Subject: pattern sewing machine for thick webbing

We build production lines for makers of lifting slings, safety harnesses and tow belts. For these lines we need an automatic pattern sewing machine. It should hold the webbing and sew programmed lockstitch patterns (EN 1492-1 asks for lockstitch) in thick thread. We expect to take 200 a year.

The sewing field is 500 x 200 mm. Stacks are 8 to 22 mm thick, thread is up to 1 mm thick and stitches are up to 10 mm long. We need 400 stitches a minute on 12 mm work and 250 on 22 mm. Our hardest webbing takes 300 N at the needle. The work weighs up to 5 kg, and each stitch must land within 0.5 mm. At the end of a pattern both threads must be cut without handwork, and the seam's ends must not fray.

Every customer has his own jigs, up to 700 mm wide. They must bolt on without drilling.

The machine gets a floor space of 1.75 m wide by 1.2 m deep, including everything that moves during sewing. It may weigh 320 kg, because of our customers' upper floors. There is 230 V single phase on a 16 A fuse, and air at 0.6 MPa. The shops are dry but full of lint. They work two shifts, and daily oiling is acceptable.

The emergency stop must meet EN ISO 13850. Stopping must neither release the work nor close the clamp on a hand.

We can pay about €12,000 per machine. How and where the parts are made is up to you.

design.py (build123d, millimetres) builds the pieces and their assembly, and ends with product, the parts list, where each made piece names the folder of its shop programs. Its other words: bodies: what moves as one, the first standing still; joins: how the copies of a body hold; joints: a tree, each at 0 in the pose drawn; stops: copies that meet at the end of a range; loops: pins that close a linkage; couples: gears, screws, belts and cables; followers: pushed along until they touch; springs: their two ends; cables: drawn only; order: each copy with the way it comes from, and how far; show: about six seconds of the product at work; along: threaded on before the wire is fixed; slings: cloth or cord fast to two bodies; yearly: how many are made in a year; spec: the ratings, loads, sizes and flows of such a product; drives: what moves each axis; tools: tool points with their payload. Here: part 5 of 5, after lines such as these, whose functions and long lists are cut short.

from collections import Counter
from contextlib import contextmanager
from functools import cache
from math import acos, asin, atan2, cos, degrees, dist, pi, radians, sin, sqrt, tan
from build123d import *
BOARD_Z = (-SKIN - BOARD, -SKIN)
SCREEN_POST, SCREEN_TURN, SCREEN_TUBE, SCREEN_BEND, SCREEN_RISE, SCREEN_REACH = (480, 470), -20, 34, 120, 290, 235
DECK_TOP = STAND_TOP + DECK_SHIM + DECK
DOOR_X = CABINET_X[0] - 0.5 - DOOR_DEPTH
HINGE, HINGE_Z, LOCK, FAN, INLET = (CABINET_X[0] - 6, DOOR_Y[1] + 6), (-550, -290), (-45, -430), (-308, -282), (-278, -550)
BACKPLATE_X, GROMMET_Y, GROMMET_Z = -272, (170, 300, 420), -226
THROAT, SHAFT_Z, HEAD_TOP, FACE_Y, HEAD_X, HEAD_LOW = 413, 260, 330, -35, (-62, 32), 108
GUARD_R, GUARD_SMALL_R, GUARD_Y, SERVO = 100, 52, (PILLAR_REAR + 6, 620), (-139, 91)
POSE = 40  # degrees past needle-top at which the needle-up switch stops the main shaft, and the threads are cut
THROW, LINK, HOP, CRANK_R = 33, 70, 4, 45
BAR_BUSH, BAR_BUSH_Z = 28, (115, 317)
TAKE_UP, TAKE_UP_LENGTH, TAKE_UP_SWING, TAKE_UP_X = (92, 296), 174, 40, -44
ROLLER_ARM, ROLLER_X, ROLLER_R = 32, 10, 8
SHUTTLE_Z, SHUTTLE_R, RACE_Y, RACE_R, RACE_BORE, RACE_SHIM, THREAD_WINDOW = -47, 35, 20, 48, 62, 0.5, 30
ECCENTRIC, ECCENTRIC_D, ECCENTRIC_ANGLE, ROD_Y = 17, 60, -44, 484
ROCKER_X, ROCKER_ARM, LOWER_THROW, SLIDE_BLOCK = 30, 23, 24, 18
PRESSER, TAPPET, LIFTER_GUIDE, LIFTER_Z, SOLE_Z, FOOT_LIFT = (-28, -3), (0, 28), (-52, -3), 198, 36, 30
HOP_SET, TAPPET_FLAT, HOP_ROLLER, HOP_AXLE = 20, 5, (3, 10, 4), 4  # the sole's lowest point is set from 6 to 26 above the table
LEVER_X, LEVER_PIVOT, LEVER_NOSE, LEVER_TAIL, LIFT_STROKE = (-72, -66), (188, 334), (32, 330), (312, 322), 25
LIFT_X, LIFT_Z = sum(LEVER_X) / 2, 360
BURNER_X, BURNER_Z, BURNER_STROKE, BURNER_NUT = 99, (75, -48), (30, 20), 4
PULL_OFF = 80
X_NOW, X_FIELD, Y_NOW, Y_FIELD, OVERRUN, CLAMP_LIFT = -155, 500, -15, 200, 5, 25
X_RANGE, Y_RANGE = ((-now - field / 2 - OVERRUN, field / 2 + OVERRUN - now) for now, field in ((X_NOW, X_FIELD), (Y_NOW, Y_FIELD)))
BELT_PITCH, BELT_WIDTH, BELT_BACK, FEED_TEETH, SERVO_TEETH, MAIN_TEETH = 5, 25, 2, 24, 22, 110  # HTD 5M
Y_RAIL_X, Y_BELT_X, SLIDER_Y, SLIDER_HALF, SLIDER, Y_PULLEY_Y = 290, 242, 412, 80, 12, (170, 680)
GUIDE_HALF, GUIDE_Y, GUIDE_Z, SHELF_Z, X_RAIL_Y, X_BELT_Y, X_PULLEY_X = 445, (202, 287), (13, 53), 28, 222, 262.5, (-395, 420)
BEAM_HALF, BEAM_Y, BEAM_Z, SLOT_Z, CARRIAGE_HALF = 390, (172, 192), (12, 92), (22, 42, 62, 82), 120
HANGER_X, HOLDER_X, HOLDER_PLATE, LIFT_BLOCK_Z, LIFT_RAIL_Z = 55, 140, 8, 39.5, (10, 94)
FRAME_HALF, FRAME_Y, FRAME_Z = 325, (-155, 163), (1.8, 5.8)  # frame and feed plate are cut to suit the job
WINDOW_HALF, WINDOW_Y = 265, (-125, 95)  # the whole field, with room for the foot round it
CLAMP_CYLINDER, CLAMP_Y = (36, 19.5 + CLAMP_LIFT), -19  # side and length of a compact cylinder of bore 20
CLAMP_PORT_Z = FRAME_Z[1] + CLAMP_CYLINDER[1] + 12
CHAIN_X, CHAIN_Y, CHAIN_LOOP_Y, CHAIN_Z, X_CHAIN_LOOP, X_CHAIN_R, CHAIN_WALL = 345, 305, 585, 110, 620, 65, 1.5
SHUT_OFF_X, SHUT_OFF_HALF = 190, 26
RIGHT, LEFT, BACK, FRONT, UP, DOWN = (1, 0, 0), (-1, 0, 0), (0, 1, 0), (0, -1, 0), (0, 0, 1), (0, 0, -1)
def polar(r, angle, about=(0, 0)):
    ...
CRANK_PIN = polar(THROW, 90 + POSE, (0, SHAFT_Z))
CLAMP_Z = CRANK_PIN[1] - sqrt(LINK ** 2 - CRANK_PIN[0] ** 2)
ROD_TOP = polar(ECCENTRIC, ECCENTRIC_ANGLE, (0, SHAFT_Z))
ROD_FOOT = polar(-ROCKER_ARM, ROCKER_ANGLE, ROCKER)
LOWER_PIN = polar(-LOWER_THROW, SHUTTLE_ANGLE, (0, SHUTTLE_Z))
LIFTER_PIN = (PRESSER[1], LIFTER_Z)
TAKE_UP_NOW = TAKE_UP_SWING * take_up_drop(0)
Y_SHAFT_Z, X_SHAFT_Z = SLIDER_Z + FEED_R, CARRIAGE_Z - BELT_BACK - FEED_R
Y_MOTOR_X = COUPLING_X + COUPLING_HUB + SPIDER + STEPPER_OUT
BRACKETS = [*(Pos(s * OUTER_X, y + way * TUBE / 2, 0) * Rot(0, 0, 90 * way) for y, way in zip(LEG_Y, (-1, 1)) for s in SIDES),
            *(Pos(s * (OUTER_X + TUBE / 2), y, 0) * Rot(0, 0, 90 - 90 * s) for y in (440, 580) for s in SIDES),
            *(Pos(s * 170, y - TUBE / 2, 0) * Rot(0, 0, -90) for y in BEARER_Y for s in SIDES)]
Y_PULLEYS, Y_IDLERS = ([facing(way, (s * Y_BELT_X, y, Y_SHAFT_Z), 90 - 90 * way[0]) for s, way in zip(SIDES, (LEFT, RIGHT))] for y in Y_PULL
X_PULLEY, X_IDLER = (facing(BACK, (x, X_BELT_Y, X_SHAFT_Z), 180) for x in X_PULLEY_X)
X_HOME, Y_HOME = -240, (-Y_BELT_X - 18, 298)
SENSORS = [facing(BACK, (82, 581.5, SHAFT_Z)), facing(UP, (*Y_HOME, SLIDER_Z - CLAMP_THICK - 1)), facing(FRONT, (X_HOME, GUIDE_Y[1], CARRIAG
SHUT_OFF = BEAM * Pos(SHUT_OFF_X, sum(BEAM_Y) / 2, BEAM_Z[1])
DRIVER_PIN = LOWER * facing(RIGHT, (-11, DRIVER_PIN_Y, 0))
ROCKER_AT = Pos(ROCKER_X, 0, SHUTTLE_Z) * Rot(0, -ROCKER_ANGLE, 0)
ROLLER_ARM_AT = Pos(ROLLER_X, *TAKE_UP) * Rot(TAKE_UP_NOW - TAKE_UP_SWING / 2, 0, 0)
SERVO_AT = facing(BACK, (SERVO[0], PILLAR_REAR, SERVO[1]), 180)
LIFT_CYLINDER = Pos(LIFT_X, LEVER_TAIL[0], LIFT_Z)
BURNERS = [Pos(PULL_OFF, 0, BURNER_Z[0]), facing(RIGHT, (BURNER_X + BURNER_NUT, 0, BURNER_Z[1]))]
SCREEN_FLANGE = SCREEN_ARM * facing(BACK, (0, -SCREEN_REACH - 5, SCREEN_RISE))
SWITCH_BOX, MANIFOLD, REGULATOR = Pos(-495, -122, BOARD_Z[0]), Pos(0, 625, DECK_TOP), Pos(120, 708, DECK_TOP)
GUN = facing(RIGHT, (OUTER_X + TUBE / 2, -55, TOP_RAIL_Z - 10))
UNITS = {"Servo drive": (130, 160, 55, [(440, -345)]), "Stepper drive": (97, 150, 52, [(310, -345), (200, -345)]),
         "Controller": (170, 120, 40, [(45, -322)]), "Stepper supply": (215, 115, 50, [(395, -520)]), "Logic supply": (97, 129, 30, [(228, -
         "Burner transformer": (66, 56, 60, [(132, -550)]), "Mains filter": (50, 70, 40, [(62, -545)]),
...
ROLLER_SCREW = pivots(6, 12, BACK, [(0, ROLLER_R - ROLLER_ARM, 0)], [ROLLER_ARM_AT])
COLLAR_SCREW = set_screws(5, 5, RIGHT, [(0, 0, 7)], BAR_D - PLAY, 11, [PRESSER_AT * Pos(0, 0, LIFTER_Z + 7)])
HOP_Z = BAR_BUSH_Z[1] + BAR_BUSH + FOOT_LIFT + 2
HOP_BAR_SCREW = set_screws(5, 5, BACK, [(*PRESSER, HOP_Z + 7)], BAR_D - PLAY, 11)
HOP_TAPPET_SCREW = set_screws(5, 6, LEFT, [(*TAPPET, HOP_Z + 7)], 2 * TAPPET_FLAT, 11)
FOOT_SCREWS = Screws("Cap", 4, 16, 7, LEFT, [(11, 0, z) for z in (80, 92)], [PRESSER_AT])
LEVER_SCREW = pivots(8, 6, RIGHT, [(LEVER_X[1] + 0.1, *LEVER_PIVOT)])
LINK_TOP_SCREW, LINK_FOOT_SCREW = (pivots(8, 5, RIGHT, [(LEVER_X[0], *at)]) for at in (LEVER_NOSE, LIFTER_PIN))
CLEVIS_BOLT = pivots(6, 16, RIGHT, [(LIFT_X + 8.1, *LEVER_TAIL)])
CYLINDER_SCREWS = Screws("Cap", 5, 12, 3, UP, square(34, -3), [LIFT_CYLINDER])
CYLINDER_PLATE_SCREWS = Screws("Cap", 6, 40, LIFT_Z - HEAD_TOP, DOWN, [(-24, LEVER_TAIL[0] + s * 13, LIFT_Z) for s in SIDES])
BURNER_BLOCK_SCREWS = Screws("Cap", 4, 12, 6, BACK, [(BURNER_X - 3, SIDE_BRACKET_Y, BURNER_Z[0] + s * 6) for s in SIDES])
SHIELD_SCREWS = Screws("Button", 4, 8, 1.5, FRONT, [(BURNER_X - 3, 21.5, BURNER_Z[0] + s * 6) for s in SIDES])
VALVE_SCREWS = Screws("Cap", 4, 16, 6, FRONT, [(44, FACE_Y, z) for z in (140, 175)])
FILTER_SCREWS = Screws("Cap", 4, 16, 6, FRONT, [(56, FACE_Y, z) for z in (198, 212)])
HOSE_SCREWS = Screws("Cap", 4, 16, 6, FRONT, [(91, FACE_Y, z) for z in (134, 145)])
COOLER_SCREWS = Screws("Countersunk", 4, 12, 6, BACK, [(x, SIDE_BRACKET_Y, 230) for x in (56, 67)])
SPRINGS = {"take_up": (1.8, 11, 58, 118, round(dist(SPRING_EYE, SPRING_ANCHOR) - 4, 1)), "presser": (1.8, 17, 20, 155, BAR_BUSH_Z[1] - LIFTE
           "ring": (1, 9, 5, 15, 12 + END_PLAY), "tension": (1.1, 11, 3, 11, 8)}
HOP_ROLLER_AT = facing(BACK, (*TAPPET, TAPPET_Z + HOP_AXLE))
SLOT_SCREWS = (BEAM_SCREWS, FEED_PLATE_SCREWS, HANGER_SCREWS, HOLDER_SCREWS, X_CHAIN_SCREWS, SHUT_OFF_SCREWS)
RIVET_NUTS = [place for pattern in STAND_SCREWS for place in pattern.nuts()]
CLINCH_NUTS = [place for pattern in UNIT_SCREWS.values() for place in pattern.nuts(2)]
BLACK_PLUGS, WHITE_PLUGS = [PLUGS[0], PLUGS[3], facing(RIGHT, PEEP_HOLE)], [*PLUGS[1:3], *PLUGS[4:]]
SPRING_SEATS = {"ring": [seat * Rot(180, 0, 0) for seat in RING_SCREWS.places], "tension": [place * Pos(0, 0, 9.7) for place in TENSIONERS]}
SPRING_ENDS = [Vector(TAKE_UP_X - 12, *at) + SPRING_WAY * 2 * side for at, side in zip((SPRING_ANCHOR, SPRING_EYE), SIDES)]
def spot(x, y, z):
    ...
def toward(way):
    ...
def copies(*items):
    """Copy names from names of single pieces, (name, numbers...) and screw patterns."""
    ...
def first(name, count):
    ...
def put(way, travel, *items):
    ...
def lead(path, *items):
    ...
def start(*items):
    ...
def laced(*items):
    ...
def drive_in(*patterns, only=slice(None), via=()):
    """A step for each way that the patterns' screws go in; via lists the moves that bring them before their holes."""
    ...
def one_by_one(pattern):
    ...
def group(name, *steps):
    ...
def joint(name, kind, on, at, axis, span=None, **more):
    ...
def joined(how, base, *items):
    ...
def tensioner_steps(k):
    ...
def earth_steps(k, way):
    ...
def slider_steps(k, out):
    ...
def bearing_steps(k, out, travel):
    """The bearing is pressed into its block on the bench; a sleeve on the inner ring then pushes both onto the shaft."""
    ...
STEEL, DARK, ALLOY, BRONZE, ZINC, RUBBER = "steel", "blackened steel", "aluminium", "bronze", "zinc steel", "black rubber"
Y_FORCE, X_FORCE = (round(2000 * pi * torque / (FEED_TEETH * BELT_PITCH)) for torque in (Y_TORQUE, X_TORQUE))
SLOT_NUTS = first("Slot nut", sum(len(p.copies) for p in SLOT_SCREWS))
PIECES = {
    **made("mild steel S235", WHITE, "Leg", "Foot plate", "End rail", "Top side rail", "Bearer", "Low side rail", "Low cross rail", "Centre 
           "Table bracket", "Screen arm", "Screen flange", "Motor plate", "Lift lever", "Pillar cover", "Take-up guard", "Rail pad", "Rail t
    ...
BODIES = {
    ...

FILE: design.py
    "main shaft": copies("Main shaft", "Needle crank", "Take-up cam", "Eccentric", first("Cross pin", 3), "Key", "Main pulley", "Needle-up magnet", "Flywheel",
                         MAIN_PULLEY_SCREW, FLYWHEEL_SCREW, CRANK_SCREW),
    "servo rotor": copies("Servo rotor", "Servo pulley", SERVO_PULLEY_SCREW),
    "needle link": copies("Needle link"),
    "needle bar": copies("Needle bar", "Needle clamp", "Needle", BAR_CLAMP_SCREWS, NEEDLE_SCREW),
    "take-up": copies("Take-up lever", "Take-up shaft", first("Thrust washer", 2), "Roller arm", "Spring pin", first("Take-up pin", 2), ROLLER_SCREW),
    "cam roller": copies("Cam roller"),
    "pillar rod": copies("Pillar rod"),
    "rocker": copies("Rocker", "Rocker shaft", "Rocker sleeve", "Shaft collar", ROCKER_SCREW, SHAFT_COLLAR_SCREW, ROD_PIN),
    "slide block": copies("Slide block"),
    "shuttle": copies("Lower shaft", "Lower crank", "Lower crank pin", "Shuttle driver", "Shuttle", "Bobbin", "Driver pin", LOWER_CRANK_SCREW),
    "foot cylinder": copies("Lift piston", CLEVIS_BOLT, "Nut M5-4"),
    "lift lever": copies("Lift lever", LINK_TOP_SCREW),
    "lift link": copies("Lift link"),
    "lifter": copies("Lifter", LINK_FOOT_SCREW),
    "foot": copies("Presser bar", "Presser foot", "Presser collar", "Hop bracket", FOOT_SCREWS, COLLAR_SCREW, HOP_BAR_SCREW, HOP_TAPPET_SCREW),
    "foot height": copies("Hop tappet", "Hop axle", "Hop roller inner ring"),
    "hop roller": copies("Hop roller"),
    "upper burner": copies("Upper burner piston", "Upper hot knife", "Rod nut-1"),
    "lower burner": copies("Burner piston", "Hot knife", "Rod nut-2"),
    "Y rotor": copies("Y stepper rotor-1", "Coupling", "Cross shaft", first("Cross key", 2), "Y pulley", "Y phasing pulley", first("Bearing inner ring", 2),
                      Y_PULLEY_SCREWS, Y_PHASING_SCREW, *COUPLING_SCREWS),
    "right idler": copies("Idler-1"),
    "left idler": copies("Idler-2"),
    "Y feed": copies("X guide", first("Ball block", 4), *[first(name, 2) for name in ("Slider", "Gantry post", "Belt clamp", "Gantry arm", "End plate", "Chain bracket")],
                     "X rail", "Pulley hood", "X motor plate", "Idler plate", "Chain shelf", "X stepper-1", "X belt", ("Stop block", 5, 6), ("Buffer", 5, 6),
                     "Proximity switch-3", "Switch nut-3", "Switch plate", "X cable chain", SWITCH_PLATE_SCREWS,
                     SLIDER_SCREWS, POST_SCREWS, Y_CLAMP_SCREWS, ARM_POST_SCREWS, ARM_SHELF_SCREWS, X_RAIL_SCREWS,
                     X_STOP_SCREWS, *END_SCREWS, HOOD_SCREWS, X_PLATE_SCREWS, IDLER_PLATE_SCREWS, X_MOTOR_SCREWS, X_AXLE, CHAIN_BRACKET_SCREWS, CHAIN_SCREWS,
                     CHAIN_SHELF_SCREWS, X_CHAIN_FOOT_SCREWS),
    "X rotor": copies("X stepper rotor-1", "X pulley", X_PULLEY_SCREW),
    "X idler": copies("Idler-3"),
    "X feed": copies("Beam", "Carriage", ("Ball block", 5, 6), "Belt clamp-3", "Shut-off block", "Feed plate", "Slide film", first("Slot cover", 4), first("Tie mount", 2),
                     SLOT_NUTS, *SLOT_SCREWS, CARRIAGE_SCREWS, X_CLAMP_SCREWS,
                     *[first(name, 2) for name in ("Cylinder hanger", "Clamp piston", "Holder plate", "Lift rail")], LIFT_RAIL_SCREWS, CLAMP_ROD_SCREWS),
    "clamp": copies("Work frame", "Grip facing", *[first(name, 2) for name in ("Clamp cylinder", "Lift block", "Frame shoe")],
                    SHOE_SCREWS, FRAME_SHOE_SCREWS, FRAME_CYLINDER_SCREWS),
    "door": copies("Door", first("Hinge socket", 2), "Lock case", "Lock nut", "Earth stud-3", "Earth lug-3", "Nut M5-3"),
    "lock": copies("Lock cam"),
}

JOINTS = [
    joint("main shaft", "hinge", "frame", (0, 400, SHAFT_Z), FRONT),
    joint("servo rotor", "hinge", "frame", SERVO_AT.position, FRONT),
    joint("needle link", "hinge", "main shaft", (CRANK_PIN[0], 18, CRANK_PIN[1]), FRONT),
    joint("needle bar", "slide", "frame", (0, 0, CLAMP_Z), UP),
    joint("take-up", "hinge", "frame", (-20, *TAKE_UP), RIGHT, (-0.5 - TAKE_UP_NOW, TAKE_UP_SWING - TAKE_UP_NOW + 0.5)),
    joint("cam roller", "hinge", "take-up", (ROLLER_ARM_AT * Pos(0, -ROLLER_ARM, 0)).position, Plane(ROLLER_ARM_AT).y_dir),
    joint("pillar rod", "hinge", "main shaft", (ROD_TOP[0], ROD_Y + 6, ROD_TOP[1]), FRONT),
    joint("rocker", "hinge", "frame", (ROCKER_X, 525, SHUTTLE_Z), FRONT),
    joint("slide block", "slide", "rocker", (LOWER_PIN[0], 462, LOWER_PIN[1]), Plane(ROCKER_AT).x_dir),
    joint("shuttle", "hinge", "frame", (0, 30, SHUTTLE_Z), FRONT),
    joint("foot cylinder", "slide", "frame", LIFT_CYLINDER.position, UP, (0, LIFT_STROKE)),
    joint("lift lever", "hinge", "frame", (LIFT_X, *LEVER_PIVOT), RIGHT),
    joint("lift link", "hinge", "lift lever", (LEVER_X[0] - 2, *LEVER_NOSE), RIGHT),
    joint("lifter", "slide", "frame", (*LIFTER_GUIDE, LIFTER_Z), UP),
    joint("foot", "slide", "lifter", (*PRESSER, LIFTER_Z), UP, (0, FOOT_LIFT), after={"foot cylinder": LIFT_STROKE}),
    joint("foot height", "slide", "foot", (*TAPPET, HOP_Z + 7), DOWN, (0, HOP_SET), holds_by=copies(HOP_TAPPET_SCREW, "Hop tappet")),
    joint("hop roller", "hinge", "foot height", HOP_ROLLER_AT.position, BACK),
    joint("upper burner", "slide", "frame", BURNERS[0].position, DOWN, (0, BURNER_STROKE[0])),
    joint("lower burner", "slide", "frame", BURNERS[1].position, LEFT, (0, BURNER_STROKE[1])),
    joint("Y feed", "slide", "frame", (Y_RAIL_X, SLIDER_Y, DECK_TOP + 10), BACK, Y_RANGE),
    joint("Y rotor", "hinge", "frame", Y_PULLEYS[0].position, RIGHT),
    *(joint(name, "hinge", "frame", place.position, RIGHT) for name, place in zip(("right idler", "left idler"), Y_IDLERS)),
    joint("X feed", "slide", "Y feed", (X_NOW, X_RAIL_Y, GUIDE_Z[1] + 10), RIGHT, X_RANGE),
    joint("X rotor", "hinge", "Y feed", X_PULLEY.position, BACK),
    joint("X idler", "hinge", "Y feed", X_IDLER.position, BACK),
    joint("clamp", "slide", "X feed", (X_NOW + HOLDER_X, BEAM_Y[0] - 12, LIFT_BLOCK_Z), UP, (0, CLAMP_LIFT)),
    joint("door", "hinge", "frame", (*HINGE, HINGE_Z[0]), DOWN, (0, 185), after={"lock": 90}, lifts_off=True, holds_by="hand"),
    joint("lock", "hinge", "door", (DOOR_X, *LOCK), RIGHT, holds_by=copies("Lock case", "Lock cam")),
]

RIVETED = [*(("End rail", 1 + k // 4) for k in range(8)), *(("Top side rail", 1 + k // 2 % 2) for k in range(8)),
           *(("Bearer", 1 + k // count) for count in (4, 4, 2) for k in range(2 * count))]
CLINCHED = (first("Clinch nut M4", len(CLINCH_NUTS)), first("Clinch nut M3", len(PCB_SCREWS.copies)))
JOINS = [
    *(join for k, tube in enumerate(RIVETED, 1) for join in joined("stake", tube, ("Rivet nut", k))), *joined("press", "Backplate", *CLINCHED),
    *(join for k in range(1, 5) for join in joined("weld", ("Leg", k), ("Foot plate", k), ("End rail", (k + 1) // 2), ("Low cross rail", (k + 1) // 2),
                                                    ("Low side rail", 2 - k % 2))),  # MIG fillets
    *(join for k in (1, 2) for join in joined("weld", ("Top side rail", k), first("End rail", 2), first("Bearer", 2))),
    *joined("weld", "Low cross rail-3", first("Low side rail", 2), "Centre post"), *joined("weld", "Bearer-2", "Centre post"),
    *joined("weld", "Screen arm", first("Screen flange", 2)), *joined("snap", "Screen flange", "Cable bush"),
    *joined("weld", "Backplate", "Earth stud-1"), *joined("weld", "Deck", "Earth stud-2"), *joined("weld", "Door", "Earth stud-3"),
    *joined("weld", "Cabinet shell", "Cabinet roof", "Cabinet floor", "Door frame", "Backplate"),  # TIG stitches
    *joined("weld", "Door frame", first("Hinge pin", 2)), *joined("weld", "Door", first("Hinge socket", 2)),
    *joined("weld", "Face plate", "Take-up guard"), *joined("weld", "Guard rim", "Guard back"), *joined("weld", "Motor housing", "Louvre plate"),
    *joined("weld", "Chain guard", first("Guard cheek", 2)),
    *joined("press", "End rail-1", ("Tube cap", 1, 2)), *joined("press", "End rail-2", ("Tube cap", 3, 4)),
    *joined("rests", GUN_PEG, "Blow gun"), *joined("glue", "Front board", first("Front band", 2)), *joined("glue", "Rear board", first("Side band", 2), "Rear band"),
    *joined("press", "Arm", "Front bush", "Main bush", "Rear bush", first("Bar bush", 5), "Lifter guide", "Anchor pin", "Oil pot", first("Oil wick", 2)),
    *joined("rests", "Oil pot", "Pot lid"), *joined("press", "Lower shaft", "Driver pin"), *joined("press", "Hop tappet", "Hop axle"),
    *joined("press", "Side bracket", "Check stop"), *joined("clamp", "Cross shaft", "Y phasing pulley"),
    *joined("glue", "Feed plate", "Slide film"), *joined("glue", "Work frame", "Grip facing"), *joined("glue", "Arm", "Name plate"),
    *joined("press", "Arm", first("Black plug", len(BLACK_PLUGS)), first("White plug", len(WHITE_PLUGS))), *joined("press", "Arm lid", "Breather"),
    *joined("press", "Beam", first("Tie mount", 2)), *joined("weld", "End rail-1", first("Rail pad", 2), first("Rail tab", 2)),
    *joined("press", "Bed", first("Lower bush", 3), "Dowel", "Diamond pin"), *joined("press", "Bar bush-3", "Bar guard"),
    *joined("press", "Deck", ("Dowel", 2, 3), ("Diamond pin", 2, 3)),
    *joined("press", "Main shaft", first("Cross pin", 3)), *joined("press", "Lower crank", "Lower crank pin"), *joined("press", "Take-up lever", "Spring pin"),
    *joined("press", "Take-up shaft", first("Take-up pin", 2)), *joined("glue", "Main pulley", "Needle-up magnet"), *joined("snap", "Beam", first("Slot cover", 4)),
    *joined("press", "Cross shaft", first("Bearing inner ring", 2)),  # a push fit on h6 shafting, locked with retaining compound
    *([f"Bearing outer ring-{k}", f"Bearing block-{k}", "press"] for k in (1, 2)),
]

STAND_ORDER = [
    start("Low cross rail-3"), put(RIGHT, 10, "Low side rail-1"), put(LEFT, 10, "Low side rail-2"), put(FRONT, 10, ("Leg", 1, 2)), put(BACK, 10, ("Leg", 3, 4)),
    put(DOWN, 15, first("Foot plate", 4)), put(FRONT, 60, "Low cross rail-1"), put(BACK, 60, "Low cross rail-2"), put(UP, 10, first("End rail", 2), "Centre post"),
    put(UP, 60, first("Top side rail", 2)), put(UP, 60, first("Bearer", 2)), put(RIGHT, 15, ("Tube cap", 1, 3)), put(LEFT, 15, ("Tube cap", 2, 4)),
    *(step for k in range(1, 5) for step in (group(f"foot {k}", start(("Levelling foot", k)), put(UP, 40, ("Nut M12", k))), put(DOWN, 30, f"@foot {k}"))),
    *(put(-Plane(place).z_dir, 16, ("Rivet nut", k)) for k, place in enumerate(RIVET_NUTS, 1)),
    put(UP, 10, first("Rail pad", 2), first("Rail tab", 2), first("Deck shim", len(DECK_SCREWS.copies))),
    group("deck", start("Deck"), *earth_steps(2, UP)), put(UP, 20, "@deck"), *drive_in(DECK_SCREWS),
    put(UP, 60, first("Table bracket", len(BRACKETS))),
    *(put(Plane(seat).z_dir, 10, ("Washer M8", k)) for k, seat in enumerate(BRACKET_BOLTS.places, 1)), *drive_in(BRACKET_BOLTS),
]
CABINET_ORDER = [
    group("cabinet", start("Cabinet shell"), group("backplate", start("Backplate"), put(RIGHT, 25, *CLINCHED), *earth_steps(1, LEFT)), put(LEFT, 140, "@backplate"),
          put(UP, 10, "Cabinet roof"), put(DOWN, 10, "Cabinet floor"), put(LEFT, 10, "Door frame"),
          put(RIGHT, 10, first("Grommet", 3)), lead([(-12, 0, 0), (0, 40, 0), (-120, 0, 0)], "Fan"), put(FRONT, 10, "Fan guard"),
          *drive_in(FAN_SCREWS), lead([(0, 9, 0), (-15, 0, 0), (0, 20, 0), (-120, 0, 0)], first("Fan nut", 4)),
          put(FRONT, 12, "Gland"), lead([(0, 10, 0), (-40, 0, 0), (0, 40, 0), (-90, 0, 0)], "Gland nut"),
          put(RIGHT, 12, "Gland-2"), lead([(-40, 0, 0), (0, 0, -30), (-100, 0, 0)], "Gland nut-2")),
    put(LEFT, 180, "@cabinet"), *drive_in(CABINET_SCREWS, via=[(0, -20, -28), (-150, 0, 0)]),
    put(LEFT, 120, *[first(name, len(places)) for name, places in UNIT_PLACES.items()], first("Board spacer", 4)), put(LEFT, 120, "Interface board"),
    *drive_in(*UNIT_SCREWS.values(), PCB_SCREWS),
    group("door", start("Door"), *earth_steps(3, RIGHT), put(LEFT, 20, "Lock case"), put(RIGHT, 15, "Lock nut"), put(RIGHT, 25, "Lock cam")),
    lead([(0, 14, 0), (-80, 0, 0)], "@door"), *(put(LEFT, 20, ("Hinge pin", k), ("Hinge socket", k)) for k in (1, 2)),
]
UNDER_DECK = [(60, 0, 0), (0, 0, -100)]
Y_ORDER = [
    put(UP, 30, first("Y rail", 2)), *drive_in(Y_RAIL_SCREWS), *slider_steps(1, RIGHT), *slider_steps(2, LEFT), *drive_in(SLIDER_SCREWS),
    *(step for k in range(1, 5) for step in (group(f"stop {k}", start(("Stop block", k)), put(FRONT if k % 2 else BACK, 12, ("Buffer", k))), put(UP, 60, f"@stop {k}"))),
    *drive_in(Y_STOP_SCREWS), put(UP, 20, ("Dowel", 2, 3), ("Diamond pin", 2, 3)),
    group("cross shaft", start("Cross shaft"), put(DOWN, 10, "Cross key-1"), put(RIGHT, 90, "Y pulley-1"), put(LEFT, 70, "Y phasing pulley-1"),
          *drive_in(Y_PULLEY_SCREWS, Y_PHASING_SCREW),
          *bearing_steps(1, RIGHT, 50), *bearing_steps(2, LEFT, 30), put(DOWN, 10, "Cross key-2"), put(RIGHT, 30, "Coupling")),
    put(UP, 90, "@cross shaft"), laced(first("Y belt", 2)), *drive_in(PEDESTAL_SCREWS), *drive_in(IDLER_SCREWS, via=UNDER_DECK),
    group("Y motor", start("Y motor plate"), put(RIGHT, 40, "Y stepper-1", "Y stepper rotor-1"), *drive_in(Y_MOTOR_SCREWS)), put(RIGHT, 60, "@Y motor"),
    *drive_in(Y_PLATE_SCREWS, *COUPLING_SCREWS), lead([(0, 0, -4), (-70, 0, 0)], "Belt clamp-1"), lead([(0, 0, -4), (70, 0, 0)], "Belt clamp-2"), *drive_in(Y_CLAMP_SCREWS),
    put(DOWN, 40, "Proximity switch-2"), lead([(0, 0, -10), *UNDER_DECK], "Switch nut-2"),
    put(UP, 100, first("Belt skirt", 2), "Coupling guard"), *drive_in(SKIRT_SCREWS, COUPLING_GUARD_SCREWS),
    *drive_in(GUN_PEG), lead([(0, 0, 3), (20, 0, 0)], "Blow gun"), put(UP, 100, "Valve manifold"), put(DOWN, 140, "Air regulator"),
    *drive_in(MANIFOLD_SCREWS, REGULATOR_SCREWS),
]
ARM_ORDER = [
    start("Arm"), put(FRONT, 145, "Front bush"), put(BACK, 190, "Main bush"), put(BACK, 45, "Rear bush"), put(DOWN, 35, ("Bar bush", 1, 2)),
    put(UP, 20, ("Bar bush", 3, 4, 5)), put(LEFT, 30, "Anchor pin"),
    group("rod", start("Eccentric"), put(FRONT, 15, "Pillar rod")), put(DOWN, 300, "@rod"), put(RIGHT, 90, "Take-up cam"),
    group("crank", start("Needle crank"), put(FRONT, 10, "Needle link"), *drive_in(CRANK_SCREW), put(FRONT, 12, "Needle clamp")), put(RIGHT, 100, "@crank"),
    put(BACK, 560, "Main shaft"), put(RIGHT, 60, ("Cross pin", 1, 2)), put(LEFT, 100, "Cross pin-3"),
    put(LEFT, 30, "Thrust washer-1"), put(RIGHT, 40, "Thrust washer-2"),
    group("roller", start("Roller arm"), put(-Plane(ROLLER_ARM_AT).y_dir, 10, "Cam roller"), *drive_in(ROLLER_SCREW)), put(RIGHT, 40, "@roller"),
    put(LEFT, 60, "Lifter"), put(LEFT, 60, "Presser collar"), lead([(0, 0, -0.5), (-60, 0, 0)], "Presser spring"),
    put(UP, 280, "Presser bar"), put(LEFT, 50, COLLAR_SCREW), put(DOWN, 110, "Lifter guide"),
    group("tappet", start("Hop tappet"), put(DOWN, 15, "Hop roller inner ring", "Hop roller"), put(FRONT, 15, "Hop axle")),
    put(UP, 20, "@tappet"), put(UP, 40, "Hop bracket"), *drive_in(HOP_BAR_SCREW, HOP_TAPPET_SCREW),
    put(FRONT, 30, "Presser foot"), *drive_in(FOOT_SCREWS),
    group("needle bar", start("Needle bar"), put(DOWN, 20, "Needle"), *drive_in(NEEDLE_SCREW)), put(UP, 330, "@needle bar"),
    *drive_in(BAR_CLAMP_SCREWS), put(UP, 80, "Bar guard"),
    group("take-up", start("Take-up lever"), put(LEFT, 8, "Spring pin"), put(RIGHT, 15, "Take-up shaft"), put(UP, 25, "Take-up pin-1")), put(LEFT, 90, "@take-up"),
    put(UP, 60, "Take-up pin-2"), put(LEFT, 20, "Take-up spring"),
    put(LEFT, 20, "Cheek plate", "Spring guard"), *drive_in(CHEEK_SCREWS, SPRING_GUARD_SCREWS), put(LEFT, 30, "Lift lever"), *drive_in(LEVER_SCREW), put(LEFT, 10, "Lift link"),
    *drive_in(LINK_TOP_SCREW, LINK_FOOT_SCREW), put(UP, 15, first("Cylinder post", 2), "Oil pot", "Arm lid"), *drive_in(LID_SCREWS),
    group("foot cylinder", start("Cylinder plate"), put(UP, 50, "Lift cylinder", "Lift piston"), *drive_in(CYLINDER_SCREWS)), put(UP, 50, "@foot cylinder"),
    *drive_in(CYLINDER_PLATE_SCREWS), *drive_in(CLEVIS_BOLT), lead([(6.5, 0, 0), (0, 0, 20), (0, 60, 0)], "Nut M5-4"),
    put(LEFT, 10, "Pillar cover"), *drive_in(COVER_SCREWS, COVER_PLUG), put(UP, 20, first("Oil wick", 2), "Pot felt"), put(UP, 10, "Pot lid"),
    put(RIGHT, 30, "Crank guard", "Pocket cover"), *drive_in(CRANK_GUARD_SCREWS, POCKET_COVER_SCREWS),
    put(UP, 10, "Breather"), put(RIGHT, 5, "Name plate"),
    *(put(Plane(at).z_dir, 10, (name, k)) for name, places in (("Black plug", BLACK_PLUGS), ("White plug", WHITE_PLUGS)) for k, at in enumerate(places, 1)),
    group("face", start("Face plate"), put(FRONT, 10, "Take-up guard")), put(FRONT, 70, "@face"), *drive_in(FACE_SCREWS),
]
HEAD_ORDER = [
    start("Bed"), put(FRONT, 125, "Lower bush-1"), put(BACK, 190, "Lower bush-2"), put(BACK, 85, "Lower bush-3"), put(UP, 20, "Dowel", "Diamond pin"),
    *(lead([(0, -12, 0), (0, 0, 100)], name) for name in ("Race shim", "Shuttle race")), *drive_in(RACE_SCREWS),
    group("lower crank", start("Lower crank"), put(BACK, 15, "Lower crank pin"), put(BACK, 15, "Slide block")), put(DOWN, 70, "@lower crank"),
    group("lower shaft", start("Lower shaft"), put(FRONT, 20, "Shuttle driver"), put(-Plane(DRIVER_PIN).z_dir, 25, "Driver pin")),
    put(FRONT, 530, "@lower shaft"), *drive_in(LOWER_CRANK_SCREW),
    lead([(0, 14, 0), (0, 0, -70)], "Rocker"), put(DOWN, 50, "Rocker sleeve"), put(BACK, 135, "Rocker shaft"), put(BACK, 50, "Shaft collar"),
    *drive_in(ROCKER_SCREW, SHAFT_COLLAR_SCREW),
    lead([(0, -7, 0), (0, 0, -12), (0, -70, 0)], "Shuttle", "Bobbin"), lead([(0, -39.5, 0), (0, 0, -100)], "Race ring"), put(FRONT, 70, first("Ring spring", 2)),
    *drive_in(RING_SCREWS), put(UP, 60, "Hot knife"), lead([(1, 0, 0), (0, 0, -60)], "Rod nut-2"), put(DOWN, 60, "Cylinder nut-2"),
    put(RIGHT, 65, "Burner cylinder", "Burner piston"), put(UP, 10, "Needle plate"), *drive_in(NEEDLE_PLATE_SCREWS),
    group("arm", *ARM_ORDER), put(UP, 90, "@arm"), *drive_in(PILLAR_BOLTS), put(BACK, 120, ROD_PIN),
    group("cooler", start("Side bracket"), put(FRONT, 10, "Check stop", "Thread guide"), *drive_in(THREAD_GUIDE_SCREWS),
          put(BACK, 10, "Burner block", "Vortex tube"), *drive_in(BURNER_BLOCK_SCREWS, COOLER_SCREWS),
          put(FRONT, 10, "Cooling valve", "Air filter"), put(FRONT, 40, "Hose base", "Cooling hose", "Nozzle"), *drive_in(VALVE_SCREWS, FILTER_SCREWS, HOSE_SCREWS),
          put(UP, 20, "Cylinder nut-1"), put(UP, 45, "Upper burner cylinder", "Upper burner piston"), put(DOWN, 15, "Rod nut-1"), put(DOWN, 12, "Upper hot knife"),
          put(BACK, 10, "Burner shield"), *drive_in(SHIELD_SCREWS)),
    put(FRONT, 140, "@cooler"), *drive_in(SIDE_BRACKET_SCREWS), put(UP, 80, "Stop bracket"), *drive_in(STOP_BRACKET_SCREWS),
    put(UP, 30, "Stop box", "Stop button", "Reset button"), *drive_in(STOP_BOX_SCREWS), *(step for k in range(1, 7) for step in tensioner_steps(k)),
]
DRIVE_ORDER = [
    group("servo", start("Motor plate"), put(FRONT, 40, "Servo", "Servo rotor"), *drive_in(SERVO_SCREWS), put(BACK, 40, "Servo pulley"), *drive_in(SERVO_PULLEY_SCREW, via=[(0, 0, 20)]),
          put(FRONT, 15, "Proximity switch-1"), put(FRONT, 35, "Switch nut-1")),
    put(BACK, 200, "@servo"), *drive_in(GUARD_PLATE_SCREWS), put(UP, 10, "Key"),
    group("main pulley", start("Main pulley"), put(FRONT, 5, "Needle-up magnet")), put(BACK, 80, "@main pulley"), *drive_in(MAIN_PULLEY_SCREW), laced("Main belt"),
    put(BACK, 50, first("Guard post", 2)), group("guard", start("Guard rim"), put(FRONT, 45, "Seam strap"), *drive_in(SEAM_SCREWS), put(BACK, 10, "Guard back")),
    put(BACK, 80, "@guard"), *drive_in(GUARD_SCREWS),
    put(BACK, 40, "Flywheel"), *drive_in(FLYWHEEL_SCREW),
]
TABLE_ORDER = [
    group("front board", start("Front board"), put(UP, 40, first("Front band", 2)), put(DOWN, 10, "Switch box", "Off button", "On button"), *drive_in(SWITCH_SCREWS)),
    put(FRONT, 700, "@front board"),
    group("rear board", start("Rear board"), put(UP, 40, first("Side band", 2)), put(BACK, 5, "Rear band")), put(BACK, 350, "@rear board"),
    *drive_in(TABLE_SCREWS), put(UP, 40, first("Joiner", 2)), *drive_in(JOINER_SCREWS), lead([(0, 0, 3), (0, -560, 0)], "Table skin"), *drive_in(SKIN_SCREWS),
    group("housing", start("Motor housing"), put(LEFT, 10, "Louvre plate")), lead([(-10, 0, 0), (0, 0, 200)], "@housing"), *drive_in(HOUSING_SCREWS),
]
GANTRY_ORDER = [
    group("gantry", start("X guide"), put(UP, 20, "X rail", first("Gantry arm", 2)), *drive_in(X_RAIL_SCREWS, ARM_SHELF_SCREWS), put(LEFT, 360, ("Ball block", 5, 6)),
          put(BACK, 10, "X motor plate", "Idler plate"), *drive_in(X_PLATE_SCREWS, IDLER_PLATE_SCREWS),
          group("X motor", start("X stepper-1", "X stepper rotor-1"), put(FRONT, 35, "X pulley"), *drive_in(X_PULLEY_SCREW)), put(BACK, 60, "@X motor"),
          *drive_in(X_MOTOR_SCREWS), lead([(0, -1, 0), (0, 0, 60)], "Idler-3"), *drive_in(X_AXLE), laced("X belt")),
    lead([(0, 0, 5), (0, -60, 0), (-1100, 0, 0)], "@gantry"), *drive_in(ARM_POST_SCREWS), lead([(0, 0, -4), (0, 60, 0)], "Belt clamp-3"),
    group("beam", start("Beam"), put(RIGHT, 600, SLOT_NUTS), put(BACK, 10, "Carriage"), put(FRONT, 30, "Feed plate"), put(DOWN, 5, "Slide film"),
          put(FRONT, 10, first("Slot cover", 4)), put(LEFT, 12, first("Tie mount", 2)),
          put(FRONT, 10, first("Cylinder hanger", 2), first("Holder plate", 2)), *drive_in(*SLOT_SCREWS[:4]),
          put(UP, 10, "Shut-off block"), *drive_in(SHUT_OFF_SCREWS),
          put(FRONT, 10, first("Lift rail", 2)), *drive_in(LIFT_RAIL_SCREWS), put(UP, 90, first("Lift block", 2)),
          group("work frame", start("Work frame"), put(UP, 10, first("Frame shoe", 2)), *(put(UP, 10, ("Clamp cylinder", k), ("Clamp piston", k)) for k in (1, 2)),
                *drive_in(FRAME_SHOE_SCREWS, FRAME_CYLINDER_SCREWS), put(DOWN, 5, "Grip facing")),
          put(FRONT, 260, "@work frame"), *drive_in(SHOE_SCREWS, CLAMP_ROD_SCREWS)),
    lead([(0, 0, 5), (-900, 0, 0)], "@beam"), *drive_in(CARRIAGE_SCREWS, X_CLAMP_SCREWS, via=[(0, 0, 30), (-200, 0, 0)]),
    put(UP, 50, ("Stop block", 5, 6)), *drive_in(X_STOP_SCREWS), put(LEFT, 12, "Buffer-5"), put(RIGHT, 12, "Buffer-6"),
    put(UP, 100, "Switch plate"), *drive_in(SWITCH_PLATE_SCREWS), put(BACK, 10, "Proximity switch-3"), put(BACK, 35, "Switch nut-3"),
    put(UP, 100, first("End plate", 2)), *drive_in(*END_SCREWS), put(UP, 60, "Pulley hood", "Chain shelf", first("Chain bracket", 2)),
    *drive_in(HOOD_SCREWS, CHAIN_SHELF_SCREWS, CHAIN_BRACKET_SCREWS), laced(first("Y cable chain", 2), "X cable chain"),
    *drive_in(CHAIN_FOOT_SCREWS, via=[(0, 0, 25)], only=slice(2)), *drive_in(CHAIN_FOOT_SCREWS, via=[(0, 0, 25)], only=slice(2, 4)),
    *drive_in(CHAIN_SCREWS, X_CHAIN_FOOT_SCREWS, X_CHAIN_SCREWS, via=[(0, 0, 30)]),
    group("chain guard", start("Chain guard"), put(FRONT, 10, "Guard cheek-1"), put(BACK, 10, "Guard cheek-2")),
    lead([(0, 0, -2), (450, 0, 0)], "@chain guard"), *drive_in(CHAIN_GUARD_SCREWS),
]
ORDER = [
    *STAND_ORDER, *CABINET_ORDER, *Y_ORDER, put(UP, 20, first("Head post", 4)), group("head", *HEAD_ORDER), put(UP, 150, "@head"), *drive_in(HEAD_BOLTS),
    *DRIVE_ORDER, *TABLE_ORDER, *GANTRY_ORDER,
    group("screen arm", start("Screen arm"), put(DOWN, 10, "Screen flange-1"), put(FRONT, 10, "Screen flange-2"), put(DOWN, 10, "Cable bush")),
    put(UP, 20, "@screen arm"),
    *one_by_one(SCREEN_FOOT_SCREWS), put(FRONT, 20, "Screen", "Screen glass"), *one_by_one(SCREEN_SCREWS),
]


def cable(d, finish, *route):
    """A cable along corners. A corner's fourth number is a radius other than 3.5 d; a name is the body that holds the corners after it."""
    body, corners = "frame", []
    for item in route:
        if isinstance(item, str):
            body = item
        else:
            corners.append((body, Vector(*(*item,)[:3]), (*item, 3.5 * d)[3]))
    legs = [b[1] - a[1] for a, b in zip(corners, corners[1:])]
    room = [leg.length / (1 if k in (0, len(legs) - 1) else 2) for k, leg in enumerate(legs)]
    points = [(*corners[0][:2], legs[0])]
    for k, (body, at, radius) in enumerate(corners[1:-1]):
        back = min(radius * tan(radians(legs[k].get_angle(legs[k + 1]) / 2)), *room[k:k + 2])
        points += [(body, at - legs[k].normalized() * back, legs[k]), (body, at + legs[k + 1].normalized() * back, legs[k + 1])]
    points.append((*corners[-1][:2], legs[-1]))
    points = [a for a, b in zip(points, points[1:]) if (a[1] - b[1]).length > 0.5] + points[-1:]
    return {"d": d, "finish": finish, "through": [[body, spot(*at), toward(way.normalized())] for body, at, way in points]}


def terminal(name, aside=0, k=0):
    _, height, depth, places = UNITS[name]
    return BACKPLATE_X - depth, places[k][0] + aside, places[k][1] + height / 2 - 8


def socket(name, pin=0):
    return tuple((PCB_AT * Pos(*SOCKETS[name], 1.6) * Pos(pin, 0)).position)


def lug(k, out=17):
    return tuple((EARTHS[k] * Pos(out, 0, 3)).position)


def behind_switch(k):
    return [tuple((SENSORS[k] * Pos(0, 0, -back)).position) for back in (60, 40)]


def wire(a, b, *level):
    """A lead inside the cabinet, in front of the units."""
    return cable(4, GREY, a, (LOOM_X, *a[1:]), *[(LOOM_X, end[1], z) for z in level for end in (a, b)], (LOOM_X, *b[1:]), b)


def leaving(at, grommet, angle, x):
    """From a terminal out through a grommet, as far as x."""
    y, z = polar(7, angle, (GROMMET_Y[grommet], GROMMET_Z))
    return at, (LOOM_X, *at[1:]), (LOOM_X, y, z), (x, y, z)

def in_bundle(path, angle, z):
    """Up from the level z through the bed, and along a bundle."""
    points, aside, corners = [Vector(*BED_WAYS[0], z), *map(Vector, path)], Vector(polar(6, angle)), []
    for before, at, after in zip(points[:1] + points, points, points[1:] + points[-1:]):
        way = ((at - before) / max((at - before).length, 1) + (after - at) / max((after - at).length, 1)).normalized()
        aside = (aside - way * aside.dot(way)).normalized() * 6
        corners.append((*(at + aside), 60 if corners else 20))
    return corners


def valve(k, port):
    """Forward from a port of the manifold, between the head's posts."""
    x, z = 20 * k - 40, DECK_TOP + 25 + 9 * port
    return (x, MANIFOLD.position.Y - 30, z), (x, 470, z)


def air_to_head(k, port, path, angle, *onward):
    return cable(4, RUBBER, *valve(k, port), *in_bundle(path, angle, valve(k, port)[0][2]), *onward)


def in_y_chain(side, aside):
    """Under the table, up through its notch and round the chain."""
    x, y, r = side * CHAIN_X + aside, 275 + aside, (CHAIN_Z - BOARD_Z[1]) / 2
    return ((side * 195, y, -54), (x, y, -54), (x, 490, -54), (x, 490, BOARD_Z[1] + 10), (x, CHAIN_LOOP_Y + r, BOARD_Z[1] + 10, r),
            "Y feed", (x, CHAIN_LOOP_Y + r, CHAIN_Z + 10, r))


def clamp_port(side, port):
    return X_NOW + side * HANGER_X + 26 * port - 13, BEAM_Y[0] - HOLDER_PLATE + CLAMP_Y


def to_shut_off(lane):
    """Through the right chain and the X chain to the shut-off valves on the beam."""
    z, far, x = BEAM_Z[1] + 12 + 6 * lane, X_CHAIN_LOOP + X_CHAIN_R, CHAIN_X + 6 * lane - 3
    return (*in_y_chain(1, 6 * lane - 3), (x, 268, CHAIN_Z + 10), (max(374, x + 26), 268, z + 6), (372, X_CHAIN_Y[1], z), (far, X_CHAIN_Y[1], z, X_CHAIN_R),
            "X feed", (far, X_CHAIN_Y[0], z, X_CHAIN_R), (SHUT_OFF.position.X + SHUT_OFF_HALF, X_CHAIN_Y[0], z))


def clamp_air(port):
    """To the shut-off valve, and on from there to the cylinder."""
    z, near = BEAM_Z[1] + 12 + 6 * port, clamp_port(1, port)
    return [cable(4, RUBBER, *valve(3, port), (195, 272 + 6 * port, valve(3, port)[0][2]), *to_shut_off(port)),
            cable(4, RUBBER, "X feed", (SHUT_OFF.position.X - SHUT_OFF_HALF, X_CHAIN_Y[0], z), (near[0], X_CHAIN_Y[0], z), (*near, z),
                  "clamp", (*near, CLAMP_PORT_Z))]


LOOM_X, GREY, EARTH = -371, "#8c8e92 plastic", "#7fae2a plastic"
TRUNK = [(*BED_WAYS[0], 40), (-90, 416, 105)]
LIFT_WAY, STOP_WAY = [*TRUNK, (-80, 378, 160), (-72, 367, 260)], [*TRUNK, (-74, 370, 170), (-56, 305, 206), (-52, 165, 212), (-52, 129, 265), (-52, 129, 300)]
RIGHT_WAY = [*TRUNK, (-72, 392, 150), (61, 392, 200), (61, 270, 207), (61, 95, 207)]
CORD_X, CORD_Y, SERVO_LOW, STEPPER_HALF = -533, -176, SERVO[1] - 40, 43

# Rails:  230 V 16 A: cord, switch box, breaker, filter, then the logic supply and the contactor; the contactor feeds the next three
#         servo drive, 7.6 A, 23 A peak: main servo, by a four-core 1.5 mm2 cable and an encoder cable
#         60 V 10 A, stepper supply: X and Y drives, 6 A each, by four-core 1 mm2 cables and encoder cables; those of X run in the left chain
#         3 V 20 A, burner transformer: both hot knives, by two-core 2.5 mm2 cables; the board switches its relay
#         24 V 4.5 A, logic supply: controller with its screen, the interface board and, through it, the safety relay
# Board:  drives the five valves, the clamp's two shut-off valves, the cooling valve, the burner relay and the fan; reads needle-up, X home, Y home and the stop for the controller.
#         A pattern is started on the screen; the front gland takes the lead of an optional pedal.
# Stop:   the button's two NC contacts open the safety relay. At once it takes the 24 V off valves, cooler and burner relay, tells the controller,
#         and has the servo drive brake the shaft (0.11 s at rated torque); 0.5 s later it drops the contactor, and so all three drives.
#         The knives draw back and the foot lifts; the clamp's shut-off valves lock its air in, so the frame halts and shut work stays held.
#         Nothing comes back until the button is freed, the contactor's mirror contact is shut and the reset button is pressed.
#         The controller clears the shut-off valves' output at a stop, and sets it only on a new clamp command, after the bistable valve.
# Earth:  from the filter to a stud on the backplate, and from there to studs on the door and on the deck, which carries head and feed
# Air:    0.6 MPa from the regulator to the blow gun and the valves of foot, upper burner, cooler, clamp (by the right chain and the X chain) and lower burner
CABLES = [
    cable(7, GREY, (CORD_X, SWITCH_BOX.position.Y - 30, -62), (CORD_X, CORD_Y, -62), (CORD_X, CORD_Y, -440), (-590, CORD_Y - 10, -395), (-440, CORD_Y - 10, -360),
          (-470, CORD_Y - 10, -300), (-520, CORD_Y - 18, -315), (-520, CORD_Y - 18, -385), (-440, CORD_Y - 10, -425), (-425, CORD_Y - 10, -495)),
    cable(7, GREY, (SWITCH_BOX.position.X + 45, -138, -62), (-190, -138, -62), (-190, MAINS[0], -62), (-190, *MAINS), (LOOM_X, *MAINS), (LOOM_X, *terminal("Breaker")[1:]),
          terminal("Breaker")),
    wire(terminal("Breaker", 9), terminal("Mains filter", -14), -570), wire(terminal("Mains filter"), terminal("Contactor", 14)),
    wire(terminal("Mains filter", 14), terminal("Logic supply", 30), -560), wire(terminal("Contactor", 7), terminal("Burner transformer", -20), -580),
    wire(terminal("Contactor"), terminal("Stepper supply", 80), -590), wire(terminal("Contactor", -7), terminal("Servo drive", 55), -596),
    *(wire(terminal("Stepper supply", -60 - 20 * k), terminal("Stepper drive", 35, k), -425 - 6 * k) for k in (0, 1)),
    *(wire(terminal("Controller", 50 + 10 * n), terminal(name, -35, k), -330 + 7 * n) for n, (name, k) in enumerate((("Servo drive", 0), ("Stepper drive", 0), ("Stepper drive", 1)))),
    wire(terminal("Logic supply", -30), socket("supply")), wire(terminal("Logic supply", -15), terminal("Controller", -70), -375),
    wire(terminal("Controller"), socket("controller")), wire(socket("contactor"), terminal("Contactor", -14)), wire(socket("burner"), terminal("Burner transformer", -8)),
    wire(socket("stop"), terminal("Safety relay", -4.5)), wire(terminal("Safety relay"), terminal("Contactor", 17), -500),
    wire(terminal("Safety relay", 4.5), terminal("Servo drive", -50), -440),
    *(cable(1.5, colour, socket("fan", pin), (x, *socket("fan", pin)[1:]), (x, -106, -400), (x, -106, FAN[1] - 40))
      for pin, x, colour in ((-2.5, -322, "red plastic"), (2.5, -338, "black plastic"))),
    cable(3, EARTH, terminal("Mains filter", -22), (LOOM_X + 8, *terminal("Mains filter", -22)[1:]), (LOOM_X + 8, *lug(0, 36)[1:]), lug(0, 36), lug(0)),
    cable(3, EARTH, lug(0), *leaving(lug(0, 36), 2, 90, -175), (-175, 380, -190), (-175, 135, -190), (-175, 135, DECK_TOP + 3), lug(1)),
    cable(3, EARTH, lug(0), lug(0, 36), (-355, -9, -452), (-355, 500, -452), (-355, 510, -490), "door", lug(2, 40), lug(2)),

    cable(7, RUBBER, *leaving(terminal("Servo drive", 25), 2, 0, -190), (-103, 468, -226), (-103, 468, 10), (-122, 492, 32), (-122, 492, SERVO_LOW)),
    cable(5, RUBBER, *leaving(terminal("Servo drive"), 2, 180, -190), (-98, 460, -226), (-98, 460, 12), (-134, 464, 36), (-134, 464, SERVO_LOW + 8)),
    *(cable(d, RUBBER, *leaving(terminal("Stepper drive", aside), 1, angle, up), (up, 450, GROMMET_Z), (up, 450, -50), (up, y, -50), (x, y, -50), (x, y, Y_SHAFT_Z),
            (x, Y_PULLEY_Y[1] - half, Y_SHAFT_Z))
      for d, aside, angle, up, y, x, half in ((7, 15, 300, 202, 618, Y_MOTOR_X + 87, STEPPER_HALF), (5, -10, 235, 210, 610, Y_MOTOR_X + 170, STEPPER_HALF - 8))),
    *(cable(d, RUBBER, *leaving(terminal("Stepper drive", 2 * aside, 1), 1, angle, -195), *in_y_chain(-1, aside), (aside - CHAIN_X, 262 - aside, CHAIN_Z + 10),
            (x, 262 - aside, 130), (x, y, 130), (x, y, X_SHAFT_Z + half))
      for d, aside, angle, x, y, half in ((7, -7, 20, -398, 345, STEPPER_HALF), (5, 1, 95, -408, 433, STEPPER_HALF - 8))),
    cable(4, RUBBER, *leaving(socket("X home"), 1, 165, -195), *in_y_chain(-1, 8), (8 - CHAIN_X, 272, CHAIN_Z + 10), (-295, 275, 116), (-280, 345, 100),
          *behind_switch(2)),
    cable(4, RUBBER, *leaving(socket("Y home"), 0, 180, -225), (-225, Y_HOME[1], -185), *behind_switch(1)),
    cable(4, GREY, *leaving(socket("needle up"), 0, 225, 100), (*BED_WAYS[2], -226), (*BED_WAYS[2], 20), (78, 520, 60), (78, 520, SHAFT_Z), (82, 541.5, SHAFT_Z)),
    cable(5, RUBBER, *leaving(terminal("Controller", 30), 0, 270, 300), (*SCREEN_POST, -233), (*SCREEN_POST, BOARD_Z[1] + SCREEN_RISE, SCREEN_BEND), SCREEN_FLANGE.position),
    cable(5, RUBBER, *leaving(socket("valves"), 0, 0, -135), (-135, 465, -226), (-135, 465, -128), (-135, 625, -128), (-52, 625, -128)),
    *(cable(d, RUBBER, *leaving(terminal("Safety relay", aside), 0, angle, -110), *in_bundle(STOP_WAY, 270, -221)[:-2], (-52, 129, 265, 60), (-52, 129, 345),
            (x, 62, 398), (x, 39, 398)) for d, aside, angle, x in ((5, -2, 45, -74), (4, 2, 20, -62))),  # stop and reset
    cable(4, RUBBER, *leaving(socket("cooler"), 0, 90, -100), *in_bundle(RIGHT_WAY, 315, -219), (86, 30, 185), (86, -60, 176), (58, -60, 176)),
    cable(5, RUBBER, *leaving(terminal("Burner transformer", 8), 0, 315, -90), *in_bundle(RIGHT_WAY, 0, -231), (75, 55, 205), (135, 110, 180, 40), (135, 90, 130, 40),
          (PULL_OFF - 22, 30, 140), (PULL_OFF - 22, 0, 110), "upper burner", (PULL_OFF - 22, 0, BURNER_Z[0] - 28), (PULL_OFF - 5, 0, BURNER_Z[0] - 28)),
    cable(5, RUBBER, *leaving(terminal("Burner transformer", 20), 0, 135, 62), (62, 165, -128), (BURNER_X - 24, 0, -128), "lower burner", (BURNER_X - 24, 0, BURNER_Z[1] - 6)),
    *(cable(d, RUBBER, (*BED_WAYS[0], -10), *[(*at, 60) for at in way]) for d, way in ((15, STOP_WAY), (15, RIGHT_WAY))),  # spiral wrap

    cable(6, RUBBER, (100, 739, -128), (76, 739, -128), (76, 625, -128), (52, 625, -128)),
    cable(6, RUBBER, (100, 739, -128), (84, 739, -128), (84, 739, -212), (330, 320, -212), (398, 260, -210, 40), (398, 235, -370, 130), (398, 40, -345, 130),
          (GUN * Pos(4, -86, 9)).position),  # blow gun
    *(air_to_head(0, port, LIFT_WAY, 180 + 45 * port, (LIFT_X, 365 + 5 * port, z), (LIFT_X, LEVER_TAIL[0] + 38, z)) for port, z in enumerate((LIFT_Z + 12, LIFT_Z + 44))),
    air_to_head(1, 0, RIGHT_WAY, 45, (130, 50, 200, 60), (PULL_OFF, 0, 165), (PULL_OFF, 0, BURNER_Z[0] + 34 + BURNER_STROKE[0])),
    air_to_head(1, 1, RIGHT_WAY, 90, (140, 50, 190, 60), (150, 0, 140, 60), (150, 0, BURNER_Z[0] + 16), (PULL_OFF + 6.5, 0, BURNER_Z[0] + 16)),
    air_to_head(2, 0, RIGHT_WAY, 135, (100, 30, 210), (100, -50, 210), (68, -50, 210)),
    cable(4, GREY, (58, -48, 163), (80, -48, 163), (92, 8, 185), (92, 8, 232), (73, 8, 232)), cable(4, GREY, (63, 8, 196), (63, 8, 170), (91, -20, 170), (91, -49, 170), (91, -49, 151)),
    cable(4, RUBBER, *valve(4, 0), (40, 20, -117), (184, 0, -117), (184, 0, BURNER_Z[1]), (BURNER_X + BURNER_NUT + 34 + BURNER_STROKE[1], 0, BURNER_Z[1])),
    cable(4, RUBBER, *valve(4, 1), (40, 30, -108), (BURNER_X + 12, 0, -108), (BURNER_X + 12, 0, BURNER_Z[1] - 6.5)),
    *clamp_air(0), *clamp_air(1),
    cable(4, RUBBER, *leaving(socket("shut-off"), 2, 270, -225), (-205, 400, -250), (195, 400, -250), *to_shut_off(2)),
    *(cable(4, RUBBER, "clamp", (*clamp_port(1, port), CLAMP_PORT_Z), (*clamp_port(1, port), z), (*clamp_port(-1, port), z), (*clamp_port(-1, port), CLAMP_PORT_Z))
      for port, z in enumerate((100, 106))),
    *(cable(4, RUBBER, "X feed", (X_NOW - BEAM_HALF + 8, y, 52), (X_NOW - BEAM_HALF - 15, y, 52), (X_NOW - BEAM_HALF - 10, y - 6, top, 60), (x - 40, 163, top, 70), (x, 160, low))
      for y, top, x, low in ((179, 146, -372, 75), (185, 138, -392, 98))),  # spare lines for a jig's own clamps
    *(cable(4, RUBBER, "X feed", (X_NOW + BEAM_HALF - 52, y, BEAM_Z[1] + 20), (x + 25, y - 14, BEAM_Z[1] + 22, 50), (x, 150, 70, 50), (x + 4, 148, low))
      for y, x, low in ((176, 108, 16), (181, 120, 48))),
]

STITCH = 10
PATTERN = [(1, 0), (2, 0), (3, 0), (3, 1), (3, 2), (2, 2), (1, 2), (0, 2), (0, 1), (0, 0)]
SHOW = [{"move": {"clamp": CLAMP_LIFT}, "seconds": 0.5}, {"move": {"clamp": 0}, "seconds": 0.4}, {"move": {"X feed": 280, "Y feed": -50}, "seconds": 1},
        {"move": {"foot cylinder": LIFT_STROKE}, "seconds": 0.3},
        *(step for k, (x, y) in enumerate(PATTERN) for step in (
            {"move": {"main shaft": 360 * k + 240}, "seconds": 0.22, "steady": True},
            {"move": {"main shaft": 360 * (k + 1), "X feed": 280 + STITCH * x, "Y feed": STITCH * y - 50}, "seconds": 0.11, "steady": True})),
        {"move": {"foot cylinder": 0, "lower burner": BURNER_STROKE[1]}, "seconds": 0.3}, {"move": {"lower burner": 0, "X feed": 280 + PULL_OFF}, "seconds": 0.35},
        {"move": {"upper burner": BURNER_STROKE[0]}, "seconds": 0.35}, {"move": {"upper burner": 0, "main shaft": 360 * len(PATTERN) - POSE}, "seconds": 0.35},
        {"move": {"X feed": 0, "Y feed": 60}, "seconds": 1}, {"move": {"Y feed": 0}, "seconds": 0.4}]
FEED_RATIO = 360 / (FEED_TEETH * BELT_PITCH)

product = {
    "name": "Thick-thread pattern sewing machine 500 x 200",
    "yearly": 200,
    "pieces": PIECES,
    "bodies": BODIES,
    "joins": JOINS,
    "joints": JOINTS,
    "stops": [{"joint": name, "at": at, "between": copies(piece, ("Buffer", k))}
              for name, piece, span, buffers in (("Y feed", "Slider", Y_RANGE, (2, 1)), ("X feed", "Carriage", X_RANGE, (6, 5))) for at, k in zip(span, buffers)],
    "loops": [{"between": ["needle link", "needle bar"], "at": spot(0, 18, CLAMP_Z), "axis": toward(FRONT)},
              {"between": ["pillar rod", "rocker"], "at": spot(ROD_FOOT[0], ROD_Y + 6, ROD_FOOT[1]), "axis": toward(FRONT)},
              {"between": ["slide block", "shuttle"], "at": spot(LOWER_PIN[0], 462, LOWER_PIN[1]), "axis": toward(FRONT)},
              {"between": ["lift lever", "foot cylinder"], "at": spot(LIFT_X, *LEVER_TAIL), "axis": toward(RIGHT), "type": "slot", "along": toward(BACK)},
              {"between": ["lift link", "lifter"], "at": spot(LEVER_X[0] - 2, *LIFTER_PIN), "axis": toward(RIGHT)}],
    "followers": [{"joint": "take-up", "between": copies("Cam roller", "Take-up cam"), "toward": 1},
                  {"joint": "foot", "between": copies("Hop roller", "Needle crank"), "toward": -1}],
    "couples": [{"follows": "servo rotor", "drive": "main shaft", "between": copies("Servo pulley", "Main pulley"), "belt": "Main belt-1"},
                {"follows": "Y rotor", "drive": "Y feed", "ratio": FEED_RATIO, "between": ["Y pulley-1", "Belt clamp-1"], "belt": "Y belt-1"},
                {"follows": "right idler", "drive": "Y rotor", "between": ["Idler-1", "Y pulley-1"], "belt": "Y belt-1"},
                {"follows": "left idler", "drive": "Y rotor", "between": ["Idler-2", "Y phasing pulley-1"], "belt": "Y belt-2"},
                {"follows": "X rotor", "drive": "X feed", "ratio": FEED_RATIO, "between": ["X pulley-1", "Belt clamp-3"], "belt": "X belt-1"},
                {"follows": "X idler", "drive": "X rotor", "between": ["Idler-3", "X pulley-1"], "belt": "X belt-1"}],
    "springs": [{"copy": "Take-up spring-1", "from": ["frame", spot(*SPRING_ENDS[0])], "to": ["take-up", spot(*SPRING_ENDS[1])]},
                {"copy": "Presser spring-1", "from": ["foot", spot(*PRESSER, LIFTER_Z + 21)], "to": ["frame", spot(*PRESSER, BAR_BUSH_Z[1])]},
                *({"copy": f"{name.title()} spring-{k}", "from": ["frame", spot(*seat.position)], "to": ["frame", spot(*(seat * Pos(0, 0, SPRINGS[name][4])).position)]}
                  for name, seats in SPRING_SEATS.items() for k, seat in enumerate(seats, 1))],
    "slings": [["Y cable chain-1", "frame", "Y feed"], ["Y cable chain-2", "frame", "Y feed"], ["X cable chain-1", "Y feed", "X feed"]],
    "drives": [{"joint": "main shaft", "by": copies("Servo", "Servo rotor"), "rated": 3.18 * MAIN_TEETH / SERVO_TEETH, "peak": 47, "speed": 3000},
               {"joint": "Y feed", "by": ["Y stepper-1", "Y stepper rotor-1"], "rated": round(0.7 * Y_FORCE), "peak": Y_FORCE, "speed": 420},
               {"joint": "X feed", "by": ["X stepper-1", "X stepper rotor-1"], "rated": round(0.7 * X_FORCE), "peak": X_FORCE, "speed": 420},
               # Two like cylinders on one valve work the clamp; one is named, and the rating is that of both
               {"joint": "clamp", "by": ["Clamp piston-1", "Clamp cylinder-1"], "rated": 316, "peak": 376, "speed": 100},
               {"joint": "foot cylinder", "by": copies("Lift cylinder", "Lift piston"), "rated": 414, "peak": 482, "speed": 100},
               *({"joint": name, "by": copies(f"{piece} cylinder", f"{piece} piston"), "rated": 39, "peak": 47, "speed": 100}
                 for piece, name in (("Upper burner", "upper burner"), ("Burner", "lower burner")))],
    "tools": [{"on": "Work frame-1", "at": spot(X_NOW, sum(WINDOW_Y) / 2, FRAME_Z[1]), "payload_kg": 5}],
    "cables": CABLES,
    "order": ORDER,
    "show": SHOW,
    "spec": {"grams": 287000, "volts": 230, "watts": 1800,
             "work": [{"drive": "main shaft", "by": "motor", "out": "needle bar", "travel": 2 * THROW, "newtons": 300, "rated": 3180 * MAIN_TEETH / SERVO_TEETH}],
             "hot": dict.fromkeys(copies("Upper hot knife", "Hot knife"), 400)},  # the knives are hot for only a second in each pattern
}
